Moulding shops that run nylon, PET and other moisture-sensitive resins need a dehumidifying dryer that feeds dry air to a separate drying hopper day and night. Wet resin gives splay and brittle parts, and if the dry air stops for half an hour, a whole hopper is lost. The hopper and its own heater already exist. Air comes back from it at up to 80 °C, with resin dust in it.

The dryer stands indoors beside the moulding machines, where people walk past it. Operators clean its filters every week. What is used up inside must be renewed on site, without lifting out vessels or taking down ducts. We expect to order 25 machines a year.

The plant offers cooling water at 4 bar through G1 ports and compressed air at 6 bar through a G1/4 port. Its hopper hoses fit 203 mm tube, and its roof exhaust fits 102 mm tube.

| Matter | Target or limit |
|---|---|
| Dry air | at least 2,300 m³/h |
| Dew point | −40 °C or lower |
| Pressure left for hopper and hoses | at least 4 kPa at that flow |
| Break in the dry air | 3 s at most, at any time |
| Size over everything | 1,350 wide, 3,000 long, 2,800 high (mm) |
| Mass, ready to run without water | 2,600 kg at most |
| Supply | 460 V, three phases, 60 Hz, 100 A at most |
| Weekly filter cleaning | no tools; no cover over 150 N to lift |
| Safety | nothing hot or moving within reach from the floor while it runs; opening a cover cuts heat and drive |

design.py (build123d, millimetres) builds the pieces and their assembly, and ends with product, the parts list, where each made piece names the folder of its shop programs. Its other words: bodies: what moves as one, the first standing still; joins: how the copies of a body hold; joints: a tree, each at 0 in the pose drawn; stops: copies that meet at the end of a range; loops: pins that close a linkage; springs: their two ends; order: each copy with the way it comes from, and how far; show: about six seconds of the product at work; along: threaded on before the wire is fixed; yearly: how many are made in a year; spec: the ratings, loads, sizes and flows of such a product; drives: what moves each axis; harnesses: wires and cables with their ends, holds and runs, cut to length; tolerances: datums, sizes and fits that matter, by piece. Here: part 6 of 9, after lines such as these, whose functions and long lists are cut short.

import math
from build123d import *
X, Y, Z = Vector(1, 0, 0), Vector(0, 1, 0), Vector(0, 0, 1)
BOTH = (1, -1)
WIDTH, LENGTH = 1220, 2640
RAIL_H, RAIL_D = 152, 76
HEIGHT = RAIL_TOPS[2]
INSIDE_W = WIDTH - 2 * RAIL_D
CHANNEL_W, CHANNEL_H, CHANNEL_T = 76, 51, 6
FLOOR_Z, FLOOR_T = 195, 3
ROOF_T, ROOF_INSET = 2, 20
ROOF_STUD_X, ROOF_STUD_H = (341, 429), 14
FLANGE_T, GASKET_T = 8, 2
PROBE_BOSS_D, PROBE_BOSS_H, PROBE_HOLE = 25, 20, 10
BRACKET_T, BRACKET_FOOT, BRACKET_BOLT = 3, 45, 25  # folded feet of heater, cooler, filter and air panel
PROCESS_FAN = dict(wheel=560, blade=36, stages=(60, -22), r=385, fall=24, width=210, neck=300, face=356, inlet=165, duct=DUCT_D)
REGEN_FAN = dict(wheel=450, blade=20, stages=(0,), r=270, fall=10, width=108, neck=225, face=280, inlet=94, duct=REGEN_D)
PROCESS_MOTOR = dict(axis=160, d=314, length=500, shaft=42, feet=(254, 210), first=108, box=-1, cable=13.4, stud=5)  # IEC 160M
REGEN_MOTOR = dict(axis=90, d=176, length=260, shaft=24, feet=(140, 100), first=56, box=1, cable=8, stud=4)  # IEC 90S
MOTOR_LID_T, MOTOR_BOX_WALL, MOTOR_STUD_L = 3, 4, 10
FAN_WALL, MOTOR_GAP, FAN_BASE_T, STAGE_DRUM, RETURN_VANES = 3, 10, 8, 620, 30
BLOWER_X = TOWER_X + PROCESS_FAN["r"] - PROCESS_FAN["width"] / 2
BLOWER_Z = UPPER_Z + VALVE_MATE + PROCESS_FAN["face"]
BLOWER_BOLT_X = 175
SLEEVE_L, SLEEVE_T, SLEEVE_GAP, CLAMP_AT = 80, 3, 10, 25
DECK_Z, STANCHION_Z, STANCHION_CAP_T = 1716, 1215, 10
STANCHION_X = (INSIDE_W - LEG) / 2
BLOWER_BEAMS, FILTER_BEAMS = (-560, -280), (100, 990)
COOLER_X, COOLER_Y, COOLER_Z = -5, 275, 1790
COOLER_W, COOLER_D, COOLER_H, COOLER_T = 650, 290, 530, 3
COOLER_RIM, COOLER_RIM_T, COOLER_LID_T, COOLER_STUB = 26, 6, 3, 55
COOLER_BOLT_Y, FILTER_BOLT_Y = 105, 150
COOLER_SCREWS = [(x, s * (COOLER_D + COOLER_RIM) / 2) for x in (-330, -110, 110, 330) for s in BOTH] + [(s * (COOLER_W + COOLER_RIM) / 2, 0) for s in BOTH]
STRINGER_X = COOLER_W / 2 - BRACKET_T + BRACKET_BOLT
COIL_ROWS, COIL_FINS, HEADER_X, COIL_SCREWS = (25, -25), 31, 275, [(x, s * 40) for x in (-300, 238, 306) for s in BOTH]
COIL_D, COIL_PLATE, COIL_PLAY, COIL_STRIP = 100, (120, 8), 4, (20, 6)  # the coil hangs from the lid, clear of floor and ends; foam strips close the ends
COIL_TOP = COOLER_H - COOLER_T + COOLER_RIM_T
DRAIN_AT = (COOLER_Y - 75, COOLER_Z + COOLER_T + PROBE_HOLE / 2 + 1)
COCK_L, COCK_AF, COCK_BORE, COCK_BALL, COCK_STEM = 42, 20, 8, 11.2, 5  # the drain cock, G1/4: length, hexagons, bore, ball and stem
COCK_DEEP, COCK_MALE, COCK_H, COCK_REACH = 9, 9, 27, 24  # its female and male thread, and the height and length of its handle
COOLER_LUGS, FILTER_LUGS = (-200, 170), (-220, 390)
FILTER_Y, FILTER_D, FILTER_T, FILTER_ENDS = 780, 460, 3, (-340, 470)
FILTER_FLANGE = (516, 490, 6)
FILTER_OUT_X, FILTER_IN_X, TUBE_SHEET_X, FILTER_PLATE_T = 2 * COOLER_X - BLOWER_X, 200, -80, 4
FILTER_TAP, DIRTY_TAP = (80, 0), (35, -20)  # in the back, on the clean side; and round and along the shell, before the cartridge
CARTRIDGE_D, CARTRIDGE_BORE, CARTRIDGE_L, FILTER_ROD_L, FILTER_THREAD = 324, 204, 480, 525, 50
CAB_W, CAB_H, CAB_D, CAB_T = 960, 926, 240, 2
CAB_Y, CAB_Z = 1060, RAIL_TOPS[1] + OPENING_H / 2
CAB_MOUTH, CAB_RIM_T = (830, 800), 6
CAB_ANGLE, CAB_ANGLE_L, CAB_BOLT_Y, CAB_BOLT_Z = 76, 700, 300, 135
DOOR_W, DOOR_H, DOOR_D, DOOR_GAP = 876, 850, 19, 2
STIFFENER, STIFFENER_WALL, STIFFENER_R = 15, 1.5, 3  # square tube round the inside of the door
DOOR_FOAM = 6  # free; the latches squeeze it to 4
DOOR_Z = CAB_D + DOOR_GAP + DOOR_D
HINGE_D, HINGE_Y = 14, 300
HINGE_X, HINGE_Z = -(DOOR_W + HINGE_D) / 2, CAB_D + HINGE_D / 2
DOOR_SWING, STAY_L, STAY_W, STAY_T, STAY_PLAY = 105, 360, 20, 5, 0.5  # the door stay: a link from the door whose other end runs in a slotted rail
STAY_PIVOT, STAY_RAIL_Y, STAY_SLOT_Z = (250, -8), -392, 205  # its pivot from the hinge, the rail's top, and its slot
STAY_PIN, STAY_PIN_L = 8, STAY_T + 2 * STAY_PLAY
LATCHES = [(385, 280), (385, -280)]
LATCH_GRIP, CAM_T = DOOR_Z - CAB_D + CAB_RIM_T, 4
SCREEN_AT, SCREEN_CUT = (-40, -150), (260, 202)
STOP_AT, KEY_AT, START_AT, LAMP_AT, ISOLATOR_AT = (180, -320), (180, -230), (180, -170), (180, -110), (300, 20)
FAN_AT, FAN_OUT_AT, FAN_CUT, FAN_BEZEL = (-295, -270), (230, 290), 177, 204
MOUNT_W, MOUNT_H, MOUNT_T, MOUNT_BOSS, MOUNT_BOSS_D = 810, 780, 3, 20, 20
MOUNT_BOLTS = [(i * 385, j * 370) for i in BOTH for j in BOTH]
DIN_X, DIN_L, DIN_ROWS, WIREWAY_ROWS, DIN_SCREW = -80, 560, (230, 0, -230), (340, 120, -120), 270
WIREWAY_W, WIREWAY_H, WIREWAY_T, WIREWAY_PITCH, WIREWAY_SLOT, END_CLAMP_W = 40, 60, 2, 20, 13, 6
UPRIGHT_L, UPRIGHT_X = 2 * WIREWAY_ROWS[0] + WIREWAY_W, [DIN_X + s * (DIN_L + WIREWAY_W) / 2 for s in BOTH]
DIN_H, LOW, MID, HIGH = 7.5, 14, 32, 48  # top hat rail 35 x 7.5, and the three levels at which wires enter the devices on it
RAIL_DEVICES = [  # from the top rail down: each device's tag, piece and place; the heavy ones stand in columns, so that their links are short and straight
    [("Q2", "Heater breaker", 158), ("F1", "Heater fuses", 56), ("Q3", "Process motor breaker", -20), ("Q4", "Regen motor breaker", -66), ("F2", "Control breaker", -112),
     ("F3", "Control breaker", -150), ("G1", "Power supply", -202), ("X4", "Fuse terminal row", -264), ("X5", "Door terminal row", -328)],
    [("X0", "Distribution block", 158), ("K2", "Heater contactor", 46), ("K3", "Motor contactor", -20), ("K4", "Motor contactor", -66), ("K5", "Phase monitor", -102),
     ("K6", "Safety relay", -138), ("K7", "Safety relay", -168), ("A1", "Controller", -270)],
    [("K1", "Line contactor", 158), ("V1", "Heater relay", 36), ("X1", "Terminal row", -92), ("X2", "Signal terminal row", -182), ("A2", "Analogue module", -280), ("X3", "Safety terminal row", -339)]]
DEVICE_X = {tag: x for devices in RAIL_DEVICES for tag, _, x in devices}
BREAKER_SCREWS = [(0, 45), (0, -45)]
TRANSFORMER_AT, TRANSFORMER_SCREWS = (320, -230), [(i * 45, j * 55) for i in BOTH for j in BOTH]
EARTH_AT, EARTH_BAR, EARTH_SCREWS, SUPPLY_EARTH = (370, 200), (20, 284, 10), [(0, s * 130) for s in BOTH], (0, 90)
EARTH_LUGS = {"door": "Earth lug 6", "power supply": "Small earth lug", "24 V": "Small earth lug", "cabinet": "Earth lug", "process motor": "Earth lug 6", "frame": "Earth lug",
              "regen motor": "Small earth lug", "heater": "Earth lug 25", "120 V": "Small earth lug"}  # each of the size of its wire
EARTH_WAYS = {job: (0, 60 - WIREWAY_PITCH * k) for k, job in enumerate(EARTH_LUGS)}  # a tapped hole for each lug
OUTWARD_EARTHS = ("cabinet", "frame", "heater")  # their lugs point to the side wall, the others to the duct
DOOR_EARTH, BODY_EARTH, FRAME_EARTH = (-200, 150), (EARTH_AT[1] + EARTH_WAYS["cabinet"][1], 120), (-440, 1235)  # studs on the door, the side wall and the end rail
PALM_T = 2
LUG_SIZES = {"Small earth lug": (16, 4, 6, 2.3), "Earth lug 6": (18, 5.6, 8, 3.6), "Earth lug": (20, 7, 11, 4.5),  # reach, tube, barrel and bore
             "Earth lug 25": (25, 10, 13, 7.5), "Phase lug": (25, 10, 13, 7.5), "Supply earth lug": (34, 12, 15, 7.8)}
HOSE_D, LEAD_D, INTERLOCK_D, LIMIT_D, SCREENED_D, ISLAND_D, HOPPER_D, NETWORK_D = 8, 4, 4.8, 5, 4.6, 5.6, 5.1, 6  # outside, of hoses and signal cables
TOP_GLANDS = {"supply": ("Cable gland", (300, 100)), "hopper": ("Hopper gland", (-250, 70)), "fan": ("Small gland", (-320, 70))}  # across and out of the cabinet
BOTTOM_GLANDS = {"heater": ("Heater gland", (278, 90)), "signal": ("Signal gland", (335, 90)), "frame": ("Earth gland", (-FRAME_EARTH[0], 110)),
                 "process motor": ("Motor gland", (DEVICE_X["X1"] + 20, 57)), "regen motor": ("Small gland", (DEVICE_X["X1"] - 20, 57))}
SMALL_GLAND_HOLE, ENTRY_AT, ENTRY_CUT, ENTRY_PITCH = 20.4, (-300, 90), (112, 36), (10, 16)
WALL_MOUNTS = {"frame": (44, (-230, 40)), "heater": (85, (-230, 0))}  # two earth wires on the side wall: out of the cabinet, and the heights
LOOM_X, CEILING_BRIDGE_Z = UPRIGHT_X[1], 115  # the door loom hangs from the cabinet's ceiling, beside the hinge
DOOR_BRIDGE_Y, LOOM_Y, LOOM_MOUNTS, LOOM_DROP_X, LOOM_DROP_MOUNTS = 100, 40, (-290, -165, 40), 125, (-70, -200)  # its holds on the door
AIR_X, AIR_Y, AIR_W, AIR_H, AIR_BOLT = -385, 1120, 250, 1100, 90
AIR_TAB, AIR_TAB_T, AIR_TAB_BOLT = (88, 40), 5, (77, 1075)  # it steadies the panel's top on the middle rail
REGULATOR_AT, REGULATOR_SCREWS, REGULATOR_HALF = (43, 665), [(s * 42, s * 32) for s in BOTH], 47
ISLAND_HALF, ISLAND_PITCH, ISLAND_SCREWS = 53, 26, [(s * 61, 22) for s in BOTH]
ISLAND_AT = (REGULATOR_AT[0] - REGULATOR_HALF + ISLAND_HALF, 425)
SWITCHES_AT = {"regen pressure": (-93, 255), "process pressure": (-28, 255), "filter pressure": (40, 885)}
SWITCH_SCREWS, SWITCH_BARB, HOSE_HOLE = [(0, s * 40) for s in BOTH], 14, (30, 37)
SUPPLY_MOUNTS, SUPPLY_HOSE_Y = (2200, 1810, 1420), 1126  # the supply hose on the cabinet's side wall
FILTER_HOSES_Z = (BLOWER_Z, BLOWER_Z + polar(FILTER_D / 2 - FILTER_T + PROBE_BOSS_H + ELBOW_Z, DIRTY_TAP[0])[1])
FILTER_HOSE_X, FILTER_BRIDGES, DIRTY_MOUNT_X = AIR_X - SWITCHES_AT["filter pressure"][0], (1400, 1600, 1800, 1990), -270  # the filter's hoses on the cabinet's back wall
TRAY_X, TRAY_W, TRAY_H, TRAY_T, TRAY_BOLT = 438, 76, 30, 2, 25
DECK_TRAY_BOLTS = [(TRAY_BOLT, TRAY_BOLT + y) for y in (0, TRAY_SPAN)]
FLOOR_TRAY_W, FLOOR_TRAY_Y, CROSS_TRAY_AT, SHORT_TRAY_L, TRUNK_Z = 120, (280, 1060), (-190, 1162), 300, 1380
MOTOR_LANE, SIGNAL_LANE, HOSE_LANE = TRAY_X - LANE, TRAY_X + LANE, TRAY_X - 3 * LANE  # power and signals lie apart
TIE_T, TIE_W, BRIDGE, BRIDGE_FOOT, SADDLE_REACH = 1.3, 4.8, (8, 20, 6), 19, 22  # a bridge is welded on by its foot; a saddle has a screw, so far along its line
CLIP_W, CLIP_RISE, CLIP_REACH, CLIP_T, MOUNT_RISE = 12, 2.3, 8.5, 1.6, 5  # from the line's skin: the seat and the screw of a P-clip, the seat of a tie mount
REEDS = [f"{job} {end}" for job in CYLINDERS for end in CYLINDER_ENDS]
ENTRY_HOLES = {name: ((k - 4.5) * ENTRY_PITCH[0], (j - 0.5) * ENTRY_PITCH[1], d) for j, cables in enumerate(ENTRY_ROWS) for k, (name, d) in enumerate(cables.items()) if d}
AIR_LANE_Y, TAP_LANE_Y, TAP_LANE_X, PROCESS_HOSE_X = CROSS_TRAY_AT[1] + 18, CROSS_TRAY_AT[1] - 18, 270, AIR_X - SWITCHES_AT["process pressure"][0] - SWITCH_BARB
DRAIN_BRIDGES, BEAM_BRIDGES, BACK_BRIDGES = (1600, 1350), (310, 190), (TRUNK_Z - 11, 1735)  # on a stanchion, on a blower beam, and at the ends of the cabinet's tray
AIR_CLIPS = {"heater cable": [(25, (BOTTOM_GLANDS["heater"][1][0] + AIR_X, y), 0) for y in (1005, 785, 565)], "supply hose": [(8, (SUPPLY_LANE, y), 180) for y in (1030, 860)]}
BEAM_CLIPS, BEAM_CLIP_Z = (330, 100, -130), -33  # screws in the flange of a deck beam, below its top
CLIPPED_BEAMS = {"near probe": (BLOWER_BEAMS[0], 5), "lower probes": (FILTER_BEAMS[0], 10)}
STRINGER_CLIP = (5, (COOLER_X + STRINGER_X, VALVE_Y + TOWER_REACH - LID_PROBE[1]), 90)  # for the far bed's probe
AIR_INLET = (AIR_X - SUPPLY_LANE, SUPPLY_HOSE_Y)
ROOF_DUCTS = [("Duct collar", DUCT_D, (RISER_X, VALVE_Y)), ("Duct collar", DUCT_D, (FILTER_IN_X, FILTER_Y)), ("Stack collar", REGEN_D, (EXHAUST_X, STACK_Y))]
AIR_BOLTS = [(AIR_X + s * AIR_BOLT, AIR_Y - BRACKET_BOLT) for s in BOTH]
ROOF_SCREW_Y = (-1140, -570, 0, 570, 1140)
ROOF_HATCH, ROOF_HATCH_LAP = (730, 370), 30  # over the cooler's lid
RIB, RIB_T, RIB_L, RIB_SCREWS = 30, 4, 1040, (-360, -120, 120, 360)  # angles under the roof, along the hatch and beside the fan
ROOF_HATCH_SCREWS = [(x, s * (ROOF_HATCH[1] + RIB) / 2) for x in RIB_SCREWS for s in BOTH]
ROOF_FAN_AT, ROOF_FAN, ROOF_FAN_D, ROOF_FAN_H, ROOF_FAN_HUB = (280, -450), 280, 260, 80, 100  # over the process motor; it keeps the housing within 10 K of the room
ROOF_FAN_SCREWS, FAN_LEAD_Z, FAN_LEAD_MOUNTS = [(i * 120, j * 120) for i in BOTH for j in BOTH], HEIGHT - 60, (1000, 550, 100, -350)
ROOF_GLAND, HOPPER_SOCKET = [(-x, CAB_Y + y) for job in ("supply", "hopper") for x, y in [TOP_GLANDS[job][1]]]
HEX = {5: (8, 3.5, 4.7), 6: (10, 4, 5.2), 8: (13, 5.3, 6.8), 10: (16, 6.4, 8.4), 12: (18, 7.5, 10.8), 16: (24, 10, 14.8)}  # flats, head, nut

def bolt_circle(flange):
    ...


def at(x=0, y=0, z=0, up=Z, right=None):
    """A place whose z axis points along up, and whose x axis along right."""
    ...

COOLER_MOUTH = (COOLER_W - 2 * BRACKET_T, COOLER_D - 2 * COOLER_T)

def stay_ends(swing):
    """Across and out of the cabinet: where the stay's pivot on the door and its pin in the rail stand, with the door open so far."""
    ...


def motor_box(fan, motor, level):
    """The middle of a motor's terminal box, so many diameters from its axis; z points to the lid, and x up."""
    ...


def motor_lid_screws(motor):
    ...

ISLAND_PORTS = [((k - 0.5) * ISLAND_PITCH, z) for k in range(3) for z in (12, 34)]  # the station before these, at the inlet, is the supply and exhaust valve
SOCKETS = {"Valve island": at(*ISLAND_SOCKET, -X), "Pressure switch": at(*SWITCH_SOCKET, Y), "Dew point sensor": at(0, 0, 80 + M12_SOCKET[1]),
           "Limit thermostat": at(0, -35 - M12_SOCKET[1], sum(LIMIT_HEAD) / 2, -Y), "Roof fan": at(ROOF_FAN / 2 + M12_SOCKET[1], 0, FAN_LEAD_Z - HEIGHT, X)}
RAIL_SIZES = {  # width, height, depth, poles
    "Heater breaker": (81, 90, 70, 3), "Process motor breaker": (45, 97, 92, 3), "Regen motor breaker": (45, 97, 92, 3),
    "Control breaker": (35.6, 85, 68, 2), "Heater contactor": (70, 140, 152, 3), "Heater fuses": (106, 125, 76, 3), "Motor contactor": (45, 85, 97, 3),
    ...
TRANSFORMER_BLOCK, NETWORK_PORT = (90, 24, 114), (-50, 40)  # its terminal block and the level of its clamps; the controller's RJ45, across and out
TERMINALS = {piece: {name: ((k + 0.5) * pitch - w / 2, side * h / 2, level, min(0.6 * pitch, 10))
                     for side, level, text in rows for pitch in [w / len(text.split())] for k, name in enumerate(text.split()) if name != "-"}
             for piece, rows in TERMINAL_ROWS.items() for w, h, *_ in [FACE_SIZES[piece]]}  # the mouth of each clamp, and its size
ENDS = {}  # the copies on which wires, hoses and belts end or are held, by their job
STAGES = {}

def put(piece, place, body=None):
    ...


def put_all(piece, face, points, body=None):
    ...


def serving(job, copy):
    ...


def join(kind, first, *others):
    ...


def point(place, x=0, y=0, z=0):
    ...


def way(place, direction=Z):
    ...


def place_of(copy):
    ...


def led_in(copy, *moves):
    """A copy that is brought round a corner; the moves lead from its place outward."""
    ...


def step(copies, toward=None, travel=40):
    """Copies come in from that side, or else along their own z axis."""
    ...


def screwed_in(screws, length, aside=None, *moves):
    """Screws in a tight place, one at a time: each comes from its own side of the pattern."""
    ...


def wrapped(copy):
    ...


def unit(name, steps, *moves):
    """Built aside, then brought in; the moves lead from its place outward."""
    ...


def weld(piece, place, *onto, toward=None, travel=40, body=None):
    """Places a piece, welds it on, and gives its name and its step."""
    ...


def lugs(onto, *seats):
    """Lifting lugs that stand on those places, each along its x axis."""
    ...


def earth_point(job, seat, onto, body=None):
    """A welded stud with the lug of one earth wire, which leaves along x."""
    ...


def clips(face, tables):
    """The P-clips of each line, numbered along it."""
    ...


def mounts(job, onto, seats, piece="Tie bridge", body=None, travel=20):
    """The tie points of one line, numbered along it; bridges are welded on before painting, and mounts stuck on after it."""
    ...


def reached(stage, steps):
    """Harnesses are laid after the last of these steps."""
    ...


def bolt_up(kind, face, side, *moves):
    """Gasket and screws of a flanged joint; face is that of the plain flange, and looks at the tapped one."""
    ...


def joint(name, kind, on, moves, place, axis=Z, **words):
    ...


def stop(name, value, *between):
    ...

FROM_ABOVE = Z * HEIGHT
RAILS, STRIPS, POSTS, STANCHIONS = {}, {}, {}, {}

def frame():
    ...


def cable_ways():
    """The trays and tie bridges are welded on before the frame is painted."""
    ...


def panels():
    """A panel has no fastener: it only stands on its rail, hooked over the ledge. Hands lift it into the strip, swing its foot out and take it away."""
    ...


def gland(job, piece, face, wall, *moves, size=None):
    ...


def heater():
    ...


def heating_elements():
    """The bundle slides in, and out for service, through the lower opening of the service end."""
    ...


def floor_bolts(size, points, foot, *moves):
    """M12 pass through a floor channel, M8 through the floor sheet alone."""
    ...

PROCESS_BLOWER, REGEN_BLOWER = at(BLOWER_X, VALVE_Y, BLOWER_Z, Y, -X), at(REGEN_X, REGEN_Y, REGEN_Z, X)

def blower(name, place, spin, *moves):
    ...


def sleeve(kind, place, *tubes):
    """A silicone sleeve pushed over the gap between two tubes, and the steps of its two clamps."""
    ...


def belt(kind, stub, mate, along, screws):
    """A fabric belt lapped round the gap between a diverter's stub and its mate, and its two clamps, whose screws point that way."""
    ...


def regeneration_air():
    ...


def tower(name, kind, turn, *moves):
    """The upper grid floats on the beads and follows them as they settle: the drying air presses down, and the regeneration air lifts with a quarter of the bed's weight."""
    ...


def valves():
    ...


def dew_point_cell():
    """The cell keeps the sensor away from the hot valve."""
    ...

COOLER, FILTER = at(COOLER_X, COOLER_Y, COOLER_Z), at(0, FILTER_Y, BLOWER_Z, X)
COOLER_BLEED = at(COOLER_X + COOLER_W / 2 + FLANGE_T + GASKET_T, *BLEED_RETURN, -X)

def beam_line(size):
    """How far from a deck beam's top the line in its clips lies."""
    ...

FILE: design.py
def process_air():
    beams = [put("Deck beam", at(0, y, DECK_Z)) for y in BLOWER_BEAMS + FILTER_BEAMS]
    stringers = [join("weld", put("Deck stringer", at(COOLER_X + s * STRINGER_X, sum(FILTER_BEAMS) / 2, DECK_Z, Z, Y)), *beams[2:]) for s in BOTH]
    feet = [(BLOWER_X + s * BLOWER_BOLT_X, y) for s in BOTH for y in BLOWER_BEAMS]
    trough = at(TRAY_X, BLOWER_BEAMS[0] - TRAY_BOLT, DECK_Z)
    nutted = [fitted for k, beam in enumerate(beams[:2]) for fitted in unit(f"blower beam {k + 1}", [
        {"put": [beam]}, step([join("weld", put("Weld nut M12", at(x, y, DECK_Z - CHANNEL_T, -Z)), beam) for x, y in feet if y == BLOWER_BEAMS[k]], travel=60),
        *([mounts("upper probes", beam, [at(x, BLOWER_BEAMS[k] + CHANNEL_W / 2, DECK_Z - CHANNEL_H / 2, Y, Z) for x in BEAM_BRIDGES])] if k else [])], Z * 800)]
    steps = [*nutted, *unit("filter deck", [{"put": [beams[2]]}, step(stringers, Y), step(beams[3], Y)], Z * 60, X * -WIDTH),
             step(put_all("Bolt M12x35", at(0, 0, DECK_Z), [(s * STANCHION_X, y) for s in BOTH for y in BLOWER_BEAMS + FILTER_BEAMS])),
             led_in(put("Deck tray", trough), Z * 10, X * -200, Z * 800), step(put_all("Flange bolt M8x16", trough * Pos(0, 0, TRAY_T), DECK_TRAY_BOLTS)),
             *[fitted for job, (y, size) in CLIPPED_BEAMS.items() for fitted in clips(at(0, y - CHANNEL_W / 2, DECK_Z, -Y), {job: [(size, (x, beam_line(size)), 270) for x in BEAM_CLIPS]})],
             *clips(at(0, 0, DECK_Z), {"far probe": [STRINGER_CLIP]}),
             blower("Process", PROCESS_BLOWER, -1, Z * 50, X * -30), *screwed_in(put_all("Bolt M12x35", at(0, 0, DECK_Z + FAN_BASE_T), feet), 64, X * 200),
             *belt("Duct", "Diverter port-5", "Process blower housing-1", Z, -X)]

    def bolt_down(y, pitch):
        return screwed_in(put_all("Flange bolt M8x16", at(COOLER_X, y, DECK_Z + BRACKET_T), [(i * STRINGER_X, j * pitch) for i in BOTH for j in BOTH]), 45, X * 100, Y * -50)

    def standing(s, y):
        return at(COOLER_X + s * (COOLER_W / 2 - BRACKET_T), y, DECK_Z, X * s, Y * s)

    casing = put("Cooler casing", COOLER)
    other_half, half_step = weld("Cooler casing", COOLER * Rot(0, 0, 180), casing, toward=Y)
    walls = [weld(piece, standing(s, COOLER_Y), casing, other_half) for piece, s in (("Cooler bleed end", 1), ("Cooler end", -1))]
    drain = at(COOLER_X + COOLER_W / 2, *DRAIN_AT, X)
    ball = at(*point(drain, z=PROBE_BOSS_H + COCK_L / 2 - COCK_MALE))
    cock = [put("Drain cock", ball), put("Drain cock handle", ball * Rot(0, 0, 90), "drain cock")]  # shut, as the casing lies on the suction side
    joint("drain cock", "hinge", "frame", "drain cock", ball, -Z, range=[0, 90], holds_by=cock[::-1])
    cooler = [{"put": [casing]}, half_step, walls[0][1], walls[1][1], weld("Cooler rim", COOLER * Pos(0, 0, COOLER_H), casing, other_half, walls[0][0], walls[1][0])[1],
              weld("Tapped bleed flange", COOLER_BLEED * Pos(0, 0, GASKET_T), walls[0][0], toward=X)[1], weld("Probe boss", drain, walls[0][0])[1],
              *[weld("Cooler port", at(x, COOLER_Y + s * (COOLER_D / 2 - COOLER_T), BLOWER_Z, Y * s), half)[1] for x, s, half in ((BLOWER_X, -1, casing), (FILTER_OUT_X, 1, other_half))],
              step(cock, X), step(serving("drain", put("Air fitting", ball * at(COCK_L / 2, 0, 0, X))))]
    shell, (back, mouth) = put("Filter shell", FILTER), FILTER_ENDS
    sheet, sheet_step = weld("Filter tube sheet", FILTER * Pos(0, 0, TUBE_SHEET_X - FILTER_PLATE_T), shell, toward=-X, travel=300)
    end, end_step = weld("Filter back", FILTER * at(0, 0, back, -Z), shell)
    tap, clamp = FILTER * at(*FILTER_TAP, back - FILTER_PLATE_T, -Z), TUBE_SHEET_X + CARTRIDGE_L
    dirty_tap = FILTER * Rot(0, 0, DIRTY_TAP[0]) * at(FILTER_D / 2 - FILTER_T, 0, DIRTY_TAP[1], X, -Z)
    housing = [{"put": [shell]}, sheet_step, weld("Filter rod", FILTER * Pos(0, 0, TUBE_SHEET_X - 2 * FILTER_PLATE_T), sheet, travel=600)[1],
               weld("Filter spigot", FILTER * Pos(0, 0, TUBE_SHEET_X), sheet, travel=600)[1],
               end_step, weld("Probe boss", tap, end)[1], weld("Filter ring", FILTER * Pos(0, 0, mouth - FLANGE_T), shell)[1],
               weld("Filter outlet", at(FILTER_OUT_X, FILTER_Y, BLOWER_Z, -Y), shell)[1], weld("Return inlet", at(FILTER_IN_X, FILTER_Y, BLOWER_Z), shell)[1],
               *[weld("Filter saddle", standing(s, FILTER_Y), shell, toward=-Z)[1] for s in BOTH],
               *lugs(shell, *[at(x, FILTER_Y, BLOWER_Z + FILTER_D / 2) for x in FILTER_LUGS]), step(serving("filter pressure tap", put("Air elbow", tap * Pos(0, 0, PROBE_BOSS_H)))),
               weld("Probe boss", dirty_tap, shell)[1], step(serving("dirty side tap", put("Air elbow", dirty_tap * Pos(0, 0, PROBE_BOSS_H)))),
               *[step(put(piece, FILTER * Pos(0, 0, z)), travel=mouth + 30 - z) for piece, z in (
                   ("Filter cartridge", TUBE_SHEET_X), ("Filter clamp plate", clamp), ("Wing nut", clamp + FILTER_PLATE_T), ("Filter gasket", mouth), ("Filter door", mouth + GASKET_T))],
               step(put_all("Star knob", FILTER * Pos(0, 0, mouth + GASKET_T + FILTER_PLATE_T), bolt_circle(FILTER_FLANGE)))]
    for name, built, x, s, y, pitch in (("return air cooler", cooler, BLOWER_X, -1, COOLER_Y, COOLER_BOLT_Y), ("return filter", housing, FILTER_OUT_X, 1, FILTER_Y, FILTER_BOLT_Y)):
        tubes = ("Process blower housing-1", "Cooler port-1") if s < 0 else ("Cooler port-2", "Filter outlet-1")
        hose, clamps = sleeve("Duct", at(x, COOLER_Y + s * (COOLER_D / 2 + COOLER_STUB + SLEEVE_GAP / 2), BLOWER_Z, Y), *tubes)
        steps += [hose, *unit(name, built, Y * SLEEVE_L / 2, X * -40, Z * 800), *bolt_down(y, pitch), *clamps]
    return [*steps, *bolt_up("Bleed", COOLER_BLEED, Z), wrapped(join("tie", put("Bleed wrap", place_of("Bleed return pipe-1")), "Bleed return pipe-1"))]


def cooling_coil():
    """It hangs from the cooler's lid, and goes in, and out for washing, through the hatch in the roof."""
    lid, hatch = COOLER * Pos(0, 0, COOLER_H + COOLER_RIM_T + GASKET_T), at(COOLER_X, COOLER_Y, HEIGHT + ROOF_T)
    top = put("Cooler lid", lid)
    core = put("Cooling coil", COOLER * Pos(0, 0, COOLER_T))
    strips = [place_of(core) * at(s * (COOLER_MOUTH[0] / 2 + 1 - COIL_STRIP[0] / 2), -COIL_D / 2, (COIL_TOP - COIL_PLATE[1] + COIL_PLAY) / 2, -Y) for s in BOTH]
    hung = [{"put": [top]}, *lugs(top, *[lid * Pos(x, 0, COOLER_LID_T) for x in COOLER_LUGS]), step(put("Cooler gasket", lid * Pos(0, 0, -GASKET_T)), -Z), step(core, -Z, 200),
            step(put_all("Coil bolt", lid * Pos(0, 0, COOLER_LID_T), COIL_SCREWS)), step([join("glue", put("Coil strip", strip), core) for strip in strips])]
    return [*unit("cooler lid", hung, Z * (HEIGHT - COOLER_Z + 20)), step(put_all("Bolt M8x16", lid * Pos(0, 0, COOLER_LID_T), COOLER_SCREWS), travel=150),
            step(put("Roof hatch", hatch), travel=80), step(put_all("Flange bolt M6x12", hatch * Pos(0, 0, ROOF_T), ROOF_HATCH_SCREWS))]


CABINET, AIR_PANEL = at(0, CAB_Y, CAB_Z, Y, -X), at(AIR_X, AIR_Y, FLOOR_Z, Y, -X)
MOUNT, DOOR = CABINET * Pos(0, 0, CAB_T + MOUNT_BOSS + MOUNT_T), CABINET * Pos(0, 0, DOOR_Z)
CAB_TOP, CAB_BOTTOM = CABINET * at(0, CAB_H / 2, 0, -Y), CABINET * at(0, CAB_T - CAB_H / 2, 0, -Y)


def earth_bar():
    """It stands on the nuts of its own two bolts; each earth wire has a lug and a screw to itself."""
    foot = MOUNT * Pos(*EARTH_AT)
    face = foot * Pos(0, 0, HEX[6][2] + EARTH_BAR[2])
    bar = [{"put": [put("Earth bar", foot * Pos(0, 0, HEX[6][2]))]}, step(put_all("Bolt M6x25", face, EARTH_SCREWS)), step(put_all("Nut M6", foot, EARTH_SCREWS), -Y)]
    steps = [*unit("earth bar", bar, Y * 70), step(put_all("Flange nut M6", foot * at(0, 0, -MOUNT_T, -Z), EARTH_SCREWS))]
    ways = [(job, p, 0 if job in OUTWARD_EARTHS else 180, EARTH_LUGS[job], "Flange bolt M6x12") for job, p in EARTH_WAYS.items()]
    for job, p, turn, lug, screw in (*ways, ("supply", SUPPLY_EARTH, 135, "Supply earth lug", "Flange bolt M8x16")):
        steps += [step(serving(f"{job} bar lug", put(lug, face * Pos(*p) * Rot(0, 0, turn)))), step(put(screw, face * Pos(*p, PALM_T)))]
    return steps

def cabinet():
    body = put("Cabinet body", CABINET)
    ends = [weld("Cabinet top", CAB_TOP, body, toward=Z), weld("Cabinet bottom", CAB_BOTTOM, body)]
    rim, rim_step = weld("Cabinet rim", CABINET * Pos(0, 0, CAB_D - CAB_RIM_T), body, ends[0][0], ends[1][0])
    hinges = [CABINET * at(HINGE_X, s * HINGE_Y, HINGE_Z, Y) for s in BOTH]
    steps = [{"put": [body]}, *[weld("Mounting boss", CABINET * Pos(*p, CAB_T), body)[1] for p in MOUNT_BOLTS], ends[0][1], ends[1][1], rim_step,
             *[weld("Hinge pin half", hinge, rim, toward=Y)[1] for hinge in hinges]]
    (pivot_x, pivot_z), (pin_x, pin_z) = stay_ends(0)
    _, track_step = weld("Stay rail", CABINET * at(0, STAY_RAIL_Y, STAY_SLOT_Z, -Y), ends[1][0], rim, toward=Z, travel=100)
    link = CABINET * at(pivot_x, STAY_RAIL_Y + STAY_PLAY, pivot_z, Y, Vector(pin_x - pivot_x, 0, pin_z - pivot_z))
    pin = put("Shoulder screw", link * at(STAY_L, 0, -STAY_PIN_L, -Z), "door stay")
    steps += [track_step, *earth_point("cabinet", CABINET * at(CAB_W / 2 - CAB_T, *BODY_EARTH, -X, -Z), body),
              weld("Short tray", at(TRAY_X, CAB_Y - TRAY_H, TRUNK_Z, Y, -X), body, toward=-Y)[1],
              *[mounts(job, body, [at(x, CAB_Y, z, -Y) for z in levels], travel=8)
                for job, x, levels in (("back power", MOTOR_LANE, BACK_BRIDGES), ("back probes", SIGNAL_LANE, BACK_BRIDGES), ("filter hoses", FILTER_HOSE_X, FILTER_BRIDGES))],
              mounts("ceiling", ends[0][0], [CABINET * at(LOOM_X, CAB_H / 2 - CAB_T, CEILING_BRIDGE_Z, -Y)]),
              *[mounts(f"{job} wall", body, [CABINET * at(CAB_W / 2 - CAB_T, y, z, -X, Z) for y in levels], "Loom mount") for job, (z, levels) in WALL_MOUNTS.items()],
              mounts("dirty side", body, [at(DIRTY_MOUNT_X, CAB_Y, FILTER_HOSES_Z[1], -Y, Z)], "Hose mount")]
    plate = [{"put": [put("Mounting plate", MOUNT * Pos(0, 0, -MOUNT_T))]}]

    def screwed(piece, centre, screws, foot, turn=0):
        copy = put(piece, MOUNT * Pos(*centre) * Rot(0, 0, turn))
        plate.extend([step(copy, travel=70), step(put_all("Pan screw M5x10", place_of(copy) * Pos(0, 0, foot), screws), travel=130)])
        return copy

    row_screws = [(s * DIN_SCREW, 0) for s in BOTH]
    for y, devices in zip(DIN_ROWS, RAIL_DEVICES):
        top_hat = screwed("Din rail", (DIN_X, y), row_screws, 1)
        for s in BOTH if y == DIN_ROWS[-1] else ():
            x = DEVICE_X["V1"] + s * (RAIL_SIZES["Heater relay"][0] + END_CLAMP_W) / 2
            plate.append(step(join("clamp", put("Rail end clamp", MOUNT * Pos(x, y)), top_hat), way(MOUNT, X * s), DIN_L))
        plate.append(step([serving(tag, join("snap", put(piece, MOUNT * Pos(x, y)), top_hat)) for tag, piece, x in devices]))
    for piece, along, turn in (*[("Wireway", y, 0) for y in WIREWAY_ROWS], *[("Upright wireway", x, 90) for x in UPRIGHT_X]):
        serving(("duct", along), screwed(piece, (along, 0) if turn else (DIN_X, along), row_screws, WIREWAY_T, turn))
    serving("Q1", screwed("Main breaker", ISOLATOR_AT, BREAKER_SCREWS, 4))
    serving("T1", screwed("Control transformer", TRANSFORMER_AT, TRANSFORMER_SCREWS, 3))
    plate += reached("plate", earth_bar())
    steps += [*unit("mounting plate", plate, Y * 300), step(put_all("Flange bolt M8x16", MOUNT, MOUNT_BOLTS)),
              step(put("Stay link", link, "door stay"), travel=100), led_in(pin, Z * -17, Y * -30, Z * 50, Y * 130)]
    steps = unit("control cabinet", steps, Y * 300)
    for s in BOTH:
        steps += [led_in(put("Cabinet shim", CABINET * at(s * CAB_W / 2, j * CAB_BOLT_Y, CAB_BOLT_Z, X * s, Z)), Y * -60, X * -s * 150) for j in BOTH]
        steps += [led_in(put("Flange bolt M8x16", CABINET * at(s * (CAB_W / 2 - CAB_T), j * CAB_BOLT_Y, CAB_BOLT_Z, X * -s)), X * s * 90, Y * 200) for j in BOTH]
    steps.append(mounts("side wall", body, [at(-CAB_W / 2, SUPPLY_HOSE_Y, z, -X) for z in SUPPLY_MOUNTS], "Hose mount", travel=150))
    steps.append(step(join("snap", put("Cable entry", CAB_BOTTOM * Pos(*ENTRY_AT, CAB_T)), ends[1][0])))
    for job, (piece, centre) in TOP_GLANDS.items():
        steps += gland(f"{job} gland", piece, CAB_TOP * at(*centre, 0, -Z), CAB_T)
    for job, (piece, centre) in BOTTOM_GLANDS.items():
        steps += gland(f"{job} gland", piece, CAB_BOTTOM * Pos(*centre, CAB_T), CAB_T, Z * -15, Y * (145 - centre[1]), Z * -300, Y * 200)
    return reached("cabinet", steps)


def covers():
    """The motors' terminal boxes and the wiring ducts are closed over their wires."""
    steps = []
    for name, place, fan, motor, moves in (("Process", PROCESS_BLOWER, PROCESS_FAN, PROCESS_MOTOR, [X * 30]), ("Regen", REGEN_BLOWER, REGEN_FAN, REGEN_MOTOR, [Y * 200, X * 500])):
        seat = place * motor_box(fan, motor, 0.69)
        steps += [led_in(put(f"{name} motor lid", seat), *moves), step(put_all("Pan screw M5x10", seat * Pos(0, 0, MOTOR_LID_T), motor_lid_screws(motor)), travel=30)]
    for trough in (ENDS["duct", along] for along in (*WIREWAY_ROWS, *UPRIGHT_X)):
        steps.append(step(join("snap", put(trough.rpartition("-")[0] + " cover", place_of(trough) * Pos(0, 0, WIREWAY_H)), trough), travel=110))
    return steps


def cabinet_door():
    hinges, link, (pivot_x, _) = [place_of(f"Hinge pin half-{k}") for k in (1, 2)], place_of("Stay link-1"), stay_ends(0)[0]
    leaf = put("Cabinet door", DOOR, "door")
    inset = CAB_T + STIFFENER / 2
    edges = [*[at(s * (DOOR_W / 2 - inset), 0, -inset, Y) for s in BOTH], *[at(0, s * (DOOR_H / 2 - inset), -inset, X) for s in BOTH]]
    stiffeners = [weld("Door stiffener", DOOR * edge, leaf, toward=-Y, body="door") for edge in edges]
    door = [{"put": [leaf]}, *[fitted for _, fitted in stiffeners], *[weld("Hinge socket half", hinge, leaf, toward=X, body="door")[1] for hinge in hinges],
            weld("Stay lug", CABINET * at(pivot_x, STAY_RAIL_Y + STAY_T + 2 * STAY_PLAY, DOOR_Z - CAB_T, Y), leaf, toward=-Y, body="door")[1],
            *earth_point("door", DOOR * at(*DOOR_EARTH, -CAB_T, -Z, -Y), leaf, "door"),
            mounts("door", leaf, [DOOR * at(LOOM_X, DOOR_BRIDGE_Y, -CAB_T, -Z)], body="door"),
            mounts("door loom", leaf, [*[DOOR * at(x, LOOM_Y, -CAB_T, -Z, Y) for x in LOOM_MOUNTS], *[DOOR * at(LOOM_DROP_X, y, -CAB_T, -Z) for y in LOOM_DROP_MOUNTS]], "Loom mount", "door"),
            step(join("glue", put("Door gasket", DOOR * Pos(0, 0, -CAB_T - STIFFENER - DOOR_FOAM), "door"), *[tube for tube, _ in stiffeners]), -Y),
            step([join("snap", put(piece, DOOR * Pos(*p), "door"), leaf) for piece, p in (("Cabinet fan", FAN_AT), ("Cabinet vent", FAN_OUT_AT))], travel=90)]

    def fitted(piece, centre, moving=None, name=None):
        copies = [put(piece, DOOR * Pos(*centre), "door")] + ([put(moving, DOOR * Pos(*centre), name)] if moving else [])
        door.extend([step(copies, travel=60), step(put("Device nut", DOOR * at(*centre, -CAB_T, -Z), "door"), travel=60)])
        return copies[::-1]

    fitted("Alarm lamp", LAMP_AT)
    pair = fitted("Stop button", STOP_AT, "Stop button head", "emergency stop")
    joint("emergency stop", "slide", "door", "emergency stop", DOOR * Pos(*STOP_AT), -Z, range=[0, 5], holds_by=pair)
    stop("emergency stop", 5, *pair)
    switches = [("run switch", "Run switch", "Run switch knob", START_AT), ("setup switch", "Setup switch", "Setup switch key", KEY_AT), ("isolator", "Isolator bezel", "Isolator handle", ISOLATOR_AT)]
    latches = [(f"{level} latch", "Door latch", "Door latch insert", p) for level, p in zip(("upper", "lower"), LATCHES)]
    for name, piece, moving, centre in switches + latches:
        detent = fitted(piece, centre, moving, name)
        joint(name, "hinge", "door", name, DOOR * Pos(*centre), range=[0, 90], holds_by="hand" if name == "setup switch" else detent)  # the key springs back
    joint("cabinet door", "hinge", "frame", "door", hinges[0], -Z, range=[0, DOOR_SWING], after={"upper latch": 90, "lower latch": 90, "isolator": 90}, holds_by="hand")
    joint("door stay", "hinge", "door", "door stay", link)
    stop("cabinet door", DOOR_SWING, "Shoulder screw-1", "Stay rail-1")
    hung = unit("cabinet door", door, Z * 35, Y * 100)
    hung[1]["turn"] = {"at": point(hinges[0]), "axis": [0, 0, -1], "angle": 90}
    for name, _, _, (x, y) in latches:  # the cams go in through the screen's opening
        reach = [list(Y * -35), list(way(DOOR, Vector(SCREEN_AT[0] - x, SCREEN_AT[1] - y))), list(Y * 120)]
        for piece, place in (("Door latch cam", Pos(x, y, -LATCH_GRIP)), ("Pan screw M5x10", at(x, y, -LATCH_GRIP - CAM_T, -Z))):
            hung.append({"put": [put(piece, DOOR * place, name)], "path": reach})
    pivot = link * Pos(0, 0, STAY_T + STAY_PIN_L)
    hung.append(led_in(put("Shoulder screw", pivot, "door stay"), Z * 17, Y * -10, Vector(-SCREEN_AT[0], pivot.position.Y, CAB_Z + SCREEN_AT[1]) - pivot.position, Y * 120))
    return hung + [step(join("snap", put("Touch screen", DOOR * Pos(*SCREEN_AT), "door"), leaf), travel=60)]


VALVE_OUTLETS = [f"{end} valve" for end in REEDS]


def services():
    steps = [{"put": [put("Air panel", at(AIR_X, AIR_Y, FLOOR_Z, -Y))]}]
    units = [("regulator", "Filter regulator", Pos(*REGULATOR_AT), REGULATOR_SCREWS, 3), ("valves", "Valve island", Pos(*ISLAND_AT), ISLAND_SCREWS, 4),
             *[(job, "Pressure switch", Pos(*centre) * Rot(0, 0, 180 * (job == "filter pressure")), SWITCH_SCREWS, 3) for job, centre in SWITCHES_AT.items()]]
    for job, piece, place, screws, foot in units:
        steps += [step(serving(job, put(piece, AIR_PANEL * place))), step(put_all("Pan screw M5x10", AIR_PANEL * place * Pos(0, 0, foot), screws), travel=12)]
    for job, centre, port, outlet in (("regulator inlet", REGULATOR_AT, REGULATOR_HALF, Y), ("regulator outlet", REGULATOR_AT, -REGULATOR_HALF, -Y), ("island inlet", ISLAND_AT, -ISLAND_HALF, Y)):
        steps.append(step(serving(job, put("Air elbow", AIR_PANEL * Pos(*centre) * at(port, 0, 30, X * port / abs(port), outlet)))))
    steps.append(step([serving(job, put("Air fitting", AIR_PANEL * Pos(*ISLAND_AT) * at(x, -35, z, -Y))) for job, (x, z) in zip(VALVE_OUTLETS, ISLAND_PORTS)]))
    steps.append(step(join("snap", put("Hose grommet", AIR_PANEL * Pos(AIR_X - PROCESS_HOSE_X, HOSE_HOLE[1])), "Air panel-1")))
    return [*unit("air panel", steps + clips(AIR_PANEL, AIR_CLIPS), Y * 8, Z * 100, X * 80, FROM_ABOVE), *floor_bolts(8, AIR_BOLTS, BRACKET_T),
            step(put("Flange bolt M8x16", AIR_PANEL * Pos(*AIR_TAB_BOLT)))]


def roof():
    top = at(0, 0, HEIGHT + ROOF_T)
    studs = [(x, (RAIL_D - LENGTH) / 2) for x in ROOF_STUD_X]
    ribs = [*[(COOLER_Y + s * (ROOF_HATCH[1] / 2 + RIB), s) for s in BOTH], (ROOF_FAN_AT[1] - ROOF_FAN / 2 - 10, 1)]
    fan = at(*ROOF_FAN_AT, HEIGHT)
    joint("roof fan", "hinge", "frame", "roof fan wheel", fan)
    sheet = [{"put": [put("Roof sheet", at(0, 0, HEIGHT))]}, *[weld("Roof rib", at(COOLER_X, y, HEIGHT, -Z, X * s), "Roof sheet-1")[1] for y, s in ribs],
             step([put("Roof fan", fan), put("Roof fan wheel", fan, "roof fan wheel")], -Z), step(put_all("Flange bolt M6x12", fan * Pos(0, 0, ROOF_T), ROOF_FAN_SCREWS)),
             *gland("roof gland", "Cable gland", top * Pos(*ROOF_GLAND), ROOF_T),
             *gland("hopper socket", "Hopper socket", top * Pos(*HOPPER_SOCKET), ROOF_T, size=20),
             step(serving("air inlet", put("Air bulkhead", top * Pos(*AIR_INLET)))), step(put("Device nut", top * at(*AIR_INLET, -ROOF_T, -Z))),
             step([join("snap", put(piece, at(*centre, HEIGHT)), "Roof sheet-1") for piece, _, centre in ROOF_DUCTS])]
    return [mounts("fan lead", RAILS["right", 2], [at(INSIDE_W / 2, y, FAN_LEAD_Z, -X, Z) for y in FAN_LEAD_MOUNTS], "Hose mount"), *unit("roof", sheet, Z * 150),
            step(put_all("Flange bolt M8x16", top, [(s * (WIDTH - RAIL_D) / 2, y) for s in BOTH for y in ROOF_SCREW_Y])),
            step(put_all("Nut M6", top, studs)), step(put_all("Bolt M6x25", top * Pos(0, 0, ROOF_STUD_H), studs))]


ORDER = [*frame(), *cable_ways(), *services(), *heater(), *regeneration_air(), *tower("near tower", "Tower", 0, Z * 620, X * 30), *tower("far tower", "Far tower", 180), *valves(), *dew_point_cell(),
         *process_air(), *cabinet(), *heating_elements(), *reached("roof", roof()), *cooling_coil(), *covers(), *cabinet_door(), *panels()]

# Wires, cables and hoses

HARNESSES = []
PLUG_L = {"ferrule": 5, "ring": 11, "M8": 30, "M12": 40, "RJ45": 22}
HOSE_R, MOTOR_R, HEATER_R, SLACK = 34, 55, 90, 1.005  # of bends, to the middle of the line
PHASES, CORE_COLOURS = ("L1", "L2", "L3"), ("brown", "black", "grey", "green-yellow")
SUPPLY_AMPS, HEATER_AMPS, MOTOR_AMPS, SIGNAL_AMPS = 81.7, 56.5, {"process motor": 23.1, "regen motor": 3.4}, 0.01
CONTROL_LEVEL, MAINS_LEVEL, UPPER_LEVEL = 19, 16, 50  # in the ducts, under and over the heavy links
TOP_DUCT, MIDDLE_DUCT, LOW_DUCT = WIREWAY_ROWS
POWER_DUCT, CONTROL_DUCT = UPRIGHT_X
CAB_FLOOR_Z = CAB_Z - CAB_H / 2
LABELLED = "labelled, and cut to reach only its own unit"


def xyz(spot):
    return [round(v, 2) for v in Vector(*spot)]


def on(copy, x=0, y=0, z=0):
    return Vector(*point(place_of(ENDS.get(copy, copy)), x, y, z))


def on_plate(x, y, z):
    return Vector(*point(MOUNT, x, y, z))


def on_door(x, y, z):
    return Vector(*point(DOOR, x, y, z))


def to_plate(spot):
    return (MOUNT.inverse() * Pos(spot)).position


def across(*lines):
    """The diameter of a bundle."""
    return sum(lines) if len(lines) < 3 else 1.2 * math.hypot(*lines)


def rounded_length(corners, radius):
    legs = [b - a for a, b in zip(corners, corners[1:])]
    halves = [math.radians(a.get_angle(b)) / 2 for a, b in zip(legs, legs[1:])]
    return sum(leg.length for leg in legs) - 2 * radius * sum(math.tan(half) - half for half in halves)


def clamp_at(clamp):
    """The mouth of a clamp such as K1.A2, on the mounting plate, and the side of the device on which it lies."""
    tag, name = clamp.split(".")
    x, y, z, _ = TERMINALS[ENDS[tag].rpartition("-")[0]][name]
    return to_plate(on(tag, x, y, z)), round(math.copysign(1, y))


def tagged(tag, names):
    return [f"{tag}.{name}" for name in names.split()]


def slot(x):
    """The nearest gap between the fingers of a duct."""
    return max(DIN_X + WIREWAY_PITCH * round((x - DIN_X) / WIREWAY_PITCH), DIN_X - DIN_L / 2 + WIREWAY_PITCH)


class Harness:
    """Ends and holds give their names, which the runs string together with the corners between them."""

    def __init__(self, name, stage):
        self.ends, self.holds, self.runs, self.wires, self.cables, self.spots, self.pins = {}, {}, [], [], [], {}, {}
        HARNESSES.append({"name": name, "after": STAGES[stage], "ends": self.ends, "holds": self.holds, "runs": self.runs, "wires": self.wires, "cables": self.cables})

    def end(self, name, copy, by, spot, out, **words):
        self.ends[name] = {**({"on": ENDS.get(copy, copy)} if copy else {}), "by": by, "at": xyz(spot), "along" if by == "strip" else "out": xyz(out), **words}
        self.spots[name] = spot + out * PLUG_L.get(by.split()[0], 0)
        return name

    def mouth(self, job, by, place, name=None, **words):
        """An end at a place on a unit, whose z points out."""
        seat = place_of(ENDS.get(job, job)) * place
        return self.end(name or job, job, by, seat.position, way(seat), **words)

    def plug(self, job, by, **words):
        return self.mouth(job, by, SOCKETS[ENDS.get(job, job).rpartition("-")[0]], **words)

    def row(self, name, copy, by, pins, out, **words):
        """An end whose wires part, each to a place of its own."""
        return self.end(name, copy, by, sum(pins.values(), Vector()) / len(pins), out, pins={pin: xyz(spot) for pin, spot in pins.items()}, **words)

    def clamps(self, clamps):
        """Ferrules in neighbouring clamps of one device."""
        tag, name = clamps[0].split(".")[0], clamps[0].replace(".", " ")
        self.pins.update({clamp: f"{name}.{clamp.split('.')[1]}" for clamp in clamps})
        return self.row(name, tag, "ferrule", {clamp.split(".")[1]: on_plate(*clamp_at(clamp)[0]) for clamp in clamps}, Z * clamp_at(clamps[0])[1])

    def lug(self, job, onto):
        copy = ENDS.get(job, job)
        reach, tube, _, _ = LUG_SIZES[copy.rpartition("-")[0]]
        return self.end(job, onto, "ring M8" if copy.startswith("Supply") else "ring M6", on(copy, reach, 0, tube / 2), way(place_of(copy), X), drawn=copy)

    def bar_lug(self, job):
        return self.lug(f"{job} bar lug", "Earth bar-1")

    def hold(self, spot, along, **words):
        """Without words, a breakout."""
        name = f"h{len(self.holds) + 1}"
        self.holds[name], self.spots[name] = {**words, "at": xyz(spot), "along": xyz(along)}, Vector(*spot)
        return name

    def held(self, job, *lines):
        """On each bridge, saddle, mount or clip of a line in turn."""
        return [self.on_mount((job, k), *lines) for k in range(sum(key[:-1] == (job,) for key in ENDS))]

    def on_mount(self, job, *lines):
        copy, piece = ENDS[job], ENDS[job].rpartition("-")[0]
        if piece in ("Tie bridge", "Tie saddle", "Loom mount"):
            return self.hold(on(copy, z=BRIDGE[2] + across(*lines) / 2), way(place_of(copy), Y), tie=copy)
        rise = CLIP_RISE + int(piece.split()[-1]) / 2 if piece.startswith("P clip") else MOUNT_RISE + (HOSE_D if piece == "Hose mount" else INTERLOCK_D) / 2
        return self.hold(on(copy, z=rise), way(place_of(copy), Y), by=copy)

    def tie(self, copy, seat, out, along, *lines):
        """Through two slots of a sheet."""
        return self.hold(Vector(*seat) + out * across(*lines) / 2, along, tie=copy)

    def gland(self, job):
        return self.hold(on(f"{job} gland", z=10), way(place_of(ENDS[f"{job} gland"])), by=ENDS[f"{job} gland"])

    def grommet(self, name):
        return self.hold(on("Cable entry-1", *ENTRY_HOLES[name][:2], -2), Z, by="Cable entry-1")

    def run(self, course, bend=0, slack=None, **words):
        via, corners, legs = [], [], []
        for item in course:
            corners.append(self.spots[item] if isinstance(item, str) else Vector(*item))
            if not isinstance(item, str):
                legs.append(xyz(item))
                continue
            if via:
                via += [round(rounded_length(corners, bend) * (slack or (SLACK if legs else 1))) if bend else 0, *legs]
            via, corners, legs = via + [item], corners[-1:], []
        self.runs.append({"via": via, **words})

    def dress(self, *course, **words):
        """Bent by hand along its corners, which give its length."""
        self.run(course, dressed=True, **words)

    def duct(self, copy, *course):
        self.run(course, **{"in": ENDS.get(copy, copy)})

    def hang(self, bend, *course, **words):
        """Springy, and cut to the length of its way."""
        self.run(course, bend, **words)

    def wire(self, net, first, last, size, amps=0):
        self.wires.append([net, *[self.pins.get(pin, pin if "." in pin else f"{pin}.1") for pin in (first, last)], size, amps])

    def cable(self, kind, d, first, last, cores):
        """cores: net, the pin or clamp at each end, colour and amps."""
        self.cables.append({"kind": kind, "d": d, "from": first, "to": last, "cores": [[net, *[str(pin).split(".")[-1] for pin in (a, b)], colour, amps] for net, a, b, colour, amps in cores]})

    def hose(self, first, last):
        self.cables.append({"kind": "PU hose 8x6", "d": HOSE_D, "from": first, "to": last})

    def comb(self, y, level, clamps, toward, lead=12):
        """A trunk along a duct toward +x or -x, with a stub through the nearest gap to each device. It gives its first breakout."""
        stubs, forks = {}, []
        for clamp in clamps:
            mouth, side = clamp_at(clamp)
            stubs.setdefault((slot(mouth.X) * toward, clamp.split(".")[0], side), []).append(clamp)
        places = sorted(key[0] for key in stubs)
        for place in dict.fromkeys(places[:-1]):
            forks.append((place, self.hold(on_plate((place - lead) * toward, y, level), X)))
        for (place, _, side), group in stubs.items():
            fork, end, x = [name for at_place, name in forks if at_place <= place][-1], self.clamps(group), place * toward
            self.dress(fork, on_plate(x, y, level), on_plate(x, y - side * 1.5 * lead, to_plate(self.spots[end]).Z), end)
        trunk = [name for _, name in forks]
        if trunk[1:]:
            self.duct(("duct", y), *trunk[:2])  # the fullest stretch
        if trunk[2:]:
            self.dress(*trunk[1:])
        return forks[0][1]


def link(name, section, amps, first, last, *corners):
    """Three phases from one device to the next."""
    loom, poles = Harness(name, "plate"), [tagged(*end) for end in (first, last)]
    loom.dress(loom.clamps(poles[0]), *[on_plate(*corner) for corner in corners], loom.clamps(poles[1]))
    for phase, a, b in zip(PHASES, *poles):
        loom.wire(f"{name} {phase}", a, b, f"{section} mm2 black", amps)


def power_links():
    """The main breaker feeds the line contactor from below; the heater's current goes up one column of devices and down the next."""
    upper, lower, x = "1 3 5", "2 4 6", DEVICE_X
    lane, under, over = POWER_DUCT + 6, -UPRIGHT_L / 2 - 19, (TOP_DUCT + 35, MID + 6)
    link("Main feed", 35, SUPPLY_AMPS, ("Q1", lower), ("K1", lower), (ISOLATOR_AT[0], LOW_DUCT, MID), (lane, LOW_DUCT, MID), (lane, under, MID), (x["K1"], under, MID))
    link("Switched feed", 35, SUPPLY_AMPS, ("K1", upper), ("X0", lower))
    link("Heater feed", 25, HEATER_AMPS, ("X0", upper), ("Q2", lower))
    link("Heater fuse feed", 25, HEATER_AMPS, ("Q2", upper), ("F1", upper), (x["Q2"], *over), (x["F1"], *over))
    link("Heater contactor feed", 25, HEATER_AMPS, ("F1", lower), ("K2", upper))
    link("Heater relay feed", 25, HEATER_AMPS, ("K2", lower), ("V1", upper))
    for job, section, breaker, contactor, ways, side in (("process motor", 6, "Q3", "K3", "5a 6a 7a", -1), ("regen motor", 1.5, "Q4", "K4", "1a 2a 3a", 1)):
        gap, outlet, y = slot(x[contactor]), slot(clamp_at(tagged("X1", ways)[1])[0].X), LOW_DUCT + side * 4
        link(f"{job.capitalize()} feed", section, MOTOR_AMPS[job], (breaker, lower), (contactor, upper), *[(gap, MIDDLE_DUCT + s * 25, MID) for s in BOTH])
        link(f"{job.capitalize()} outlet", section, MOTOR_AMPS[job], (contactor, lower), ("X1", ways),
             (gap, LOW_DUCT + 30, MID), (gap, y, MID + 4), (outlet, y, MID + 4), (outlet, LOW_DUCT - 30, MID))
    link("Phase monitor feed", 1.5, SIGNAL_AMPS, ("K4", "T1 T3 T5"), ("K5", "L1 L2 L3"), *[(slot(x[tag]), MIDDLE_DUCT - 10, HIGH) for tag in ("K4", "K5")])


def to_bar(loom, job, lane, level):
    """The corners from the power duct, through a gap, to a lug on the earth bar."""
    lug = loom.bar_lug(job)
    _, y, z = to_plate(loom.spots[lug])
    return on_plate(lane, y, level), on_plate(POWER_DUCT + 60, y, z), lug

def mains_loom():
    """Up the power duct and along the top one. The control supply is tapped off before the line contactor."""
    loom, z = Harness("Mains loom", "plate"), MAINS_LEVEL
    wires = [*[(f"Switched feed {phase}", f"X0.{tap}{k + 1}", f"{breaker}.{2 * k + 1}", f"{section} mm2 black", MOTOR_AMPS[job])
               for tap, breaker, section, job in (("P", "Q3", 10, "process motor"), ("R", "Q4", 6, "regen motor")) for k, phase in enumerate(PHASES)],
             *[(f"Main feed {phase}", f"Q1.T{2 * k + 2}", f"F2.{2 * k + 1}", "6 mm2 black", 0.8) for k, phase in enumerate(PHASES[:2])],
             ("120V", "F3.1", "G1.L", "1.5 mm2 red", 2.9), ("120V return", "F3.3", "G1.N", "1.5 mm2 white", 2.9),
             ("PE", "power supply bar lug", "G1.PE", "2.5 mm2 green-yellow", 0), ("PE", "24 V bar lug", "X4.E", "2.5 mm2 green-yellow", 0)]
    first = loom.comb(TOP_DUCT, z, [clamp for wire in wires for clamp in wire[1:3] if clamp[:2] in ("Q3", "Q4", "F2", "F3", "G1", "X4")], -1, 18)
    joined, taps = loom.hold(on_plate(POWER_DUCT, MIDDLE_DUCT + 30, z), Z), loom.clamps(tagged("Q1", "T2 T4"))
    loom.dress(loom.clamps(tagged("X0", "P1 R1 P2 R2 P3 R3")), on_plate(DEVICE_X["X0"], MIDDLE_DUCT, z), on_plate(POWER_DUCT, MIDDLE_DUCT, z), joined)
    x, _, level = to_plate(loom.spots[taps])
    loom.dress(taps, on_plate(x, LOW_DUCT + 40, level), on_plate(POWER_DUCT, LOW_DUCT + 40, level - 4), on_plate(POWER_DUCT, 0, z), joined)
    forks = []
    for job in ("24 V", "power supply"):
        forks.append(loom.hold(on_plate(POWER_DUCT, EARTH_AT[1] + EARTH_WAYS[job][1] + 12, z), Z))
        loom.dress(forks[-1], *to_bar(loom, job, POWER_DUCT, z))
    loom.duct(("duct", POWER_DUCT), joined, *forks)
    loom.duct(("duct", TOP_DUCT), forks[-1], on_plate(POWER_DUCT, TOP_DUCT, z), first)
    for wire in wires:
        loom.wire(*wire)


def transformer_loom():
    """Over the heavy links; the motors' earth wires share its way."""
    loom, z, lane, y = Harness("Transformer loom", "plate"), UPPER_LEVEL, POWER_DUCT - 8, MIDDLE_DUCT + 6
    low, fork, upper = (loom.hold(on_plate(lane, level, z), Z) for level in (LOW_DUCT + 30, MIDDLE_DUCT - 40, MIDDLE_DUCT))
    loom.duct(("duct", POWER_DUCT), low, fork)
    loom.dress(fork, upper)
    parting = loom.hold(on_plate(slot(DEVICE_X["F2"]) + 14, y, z), X)
    for tag in ("F2", "F3"):
        gap = slot(DEVICE_X[tag])
        loom.dress(parting, on_plate(gap, y, z), on_plate(gap, y + 22, MID), loom.clamps(tagged(tag, "2 4")))
    loom.duct(("duct", MIDDLE_DUCT), parting, on_plate(lane, y, z), fork)
    for job, branch in (("120 V", fork), ("regen motor", upper), ("process motor", upper)):
        loom.dress(branch, *to_bar(loom, job, lane, z))
    loom.dress(low, on_plate(lane, LOW_DUCT - 12, z), on_plate(POWER_DUCT + 35, LOW_DUCT - 12, z), on_plate(TRANSFORMER_AT[0], LOW_DUCT - 12, TRANSFORMER_BLOCK[2]),
               loom.clamps(tagged("T1", "H1 H2 X1 X2 E")))
    loom.duct(("duct", LOW_DUCT), low, on_plate(lane, LOW_DUCT, z), loom.comb(LOW_DUCT, z, tagged("X1", "4a 8a"), -1, 18))
    for wire in (("Primary L1", "F2.2", "T1.H1", "1.5 mm2 black", 0.8), ("Primary L2", "F2.4", "T1.H2", "1.5 mm2 black", 0.8), ("Secondary", "T1.X1", "F3.2", "1.5 mm2 red", 2.9),
                 ("Secondary return", "T1.X2", "F3.4", "1.5 mm2 white", 2.9), ("PE", "120 V bar lug", "T1.E", "2.5 mm2 green-yellow"),
                 ("PE", "regen motor bar lug", "X1.4a", "2.5 mm2 green-yellow"), ("PE", "process motor bar lug", "X1.8a", "6 mm2 green-yellow")):
        loom.wire(*wire)
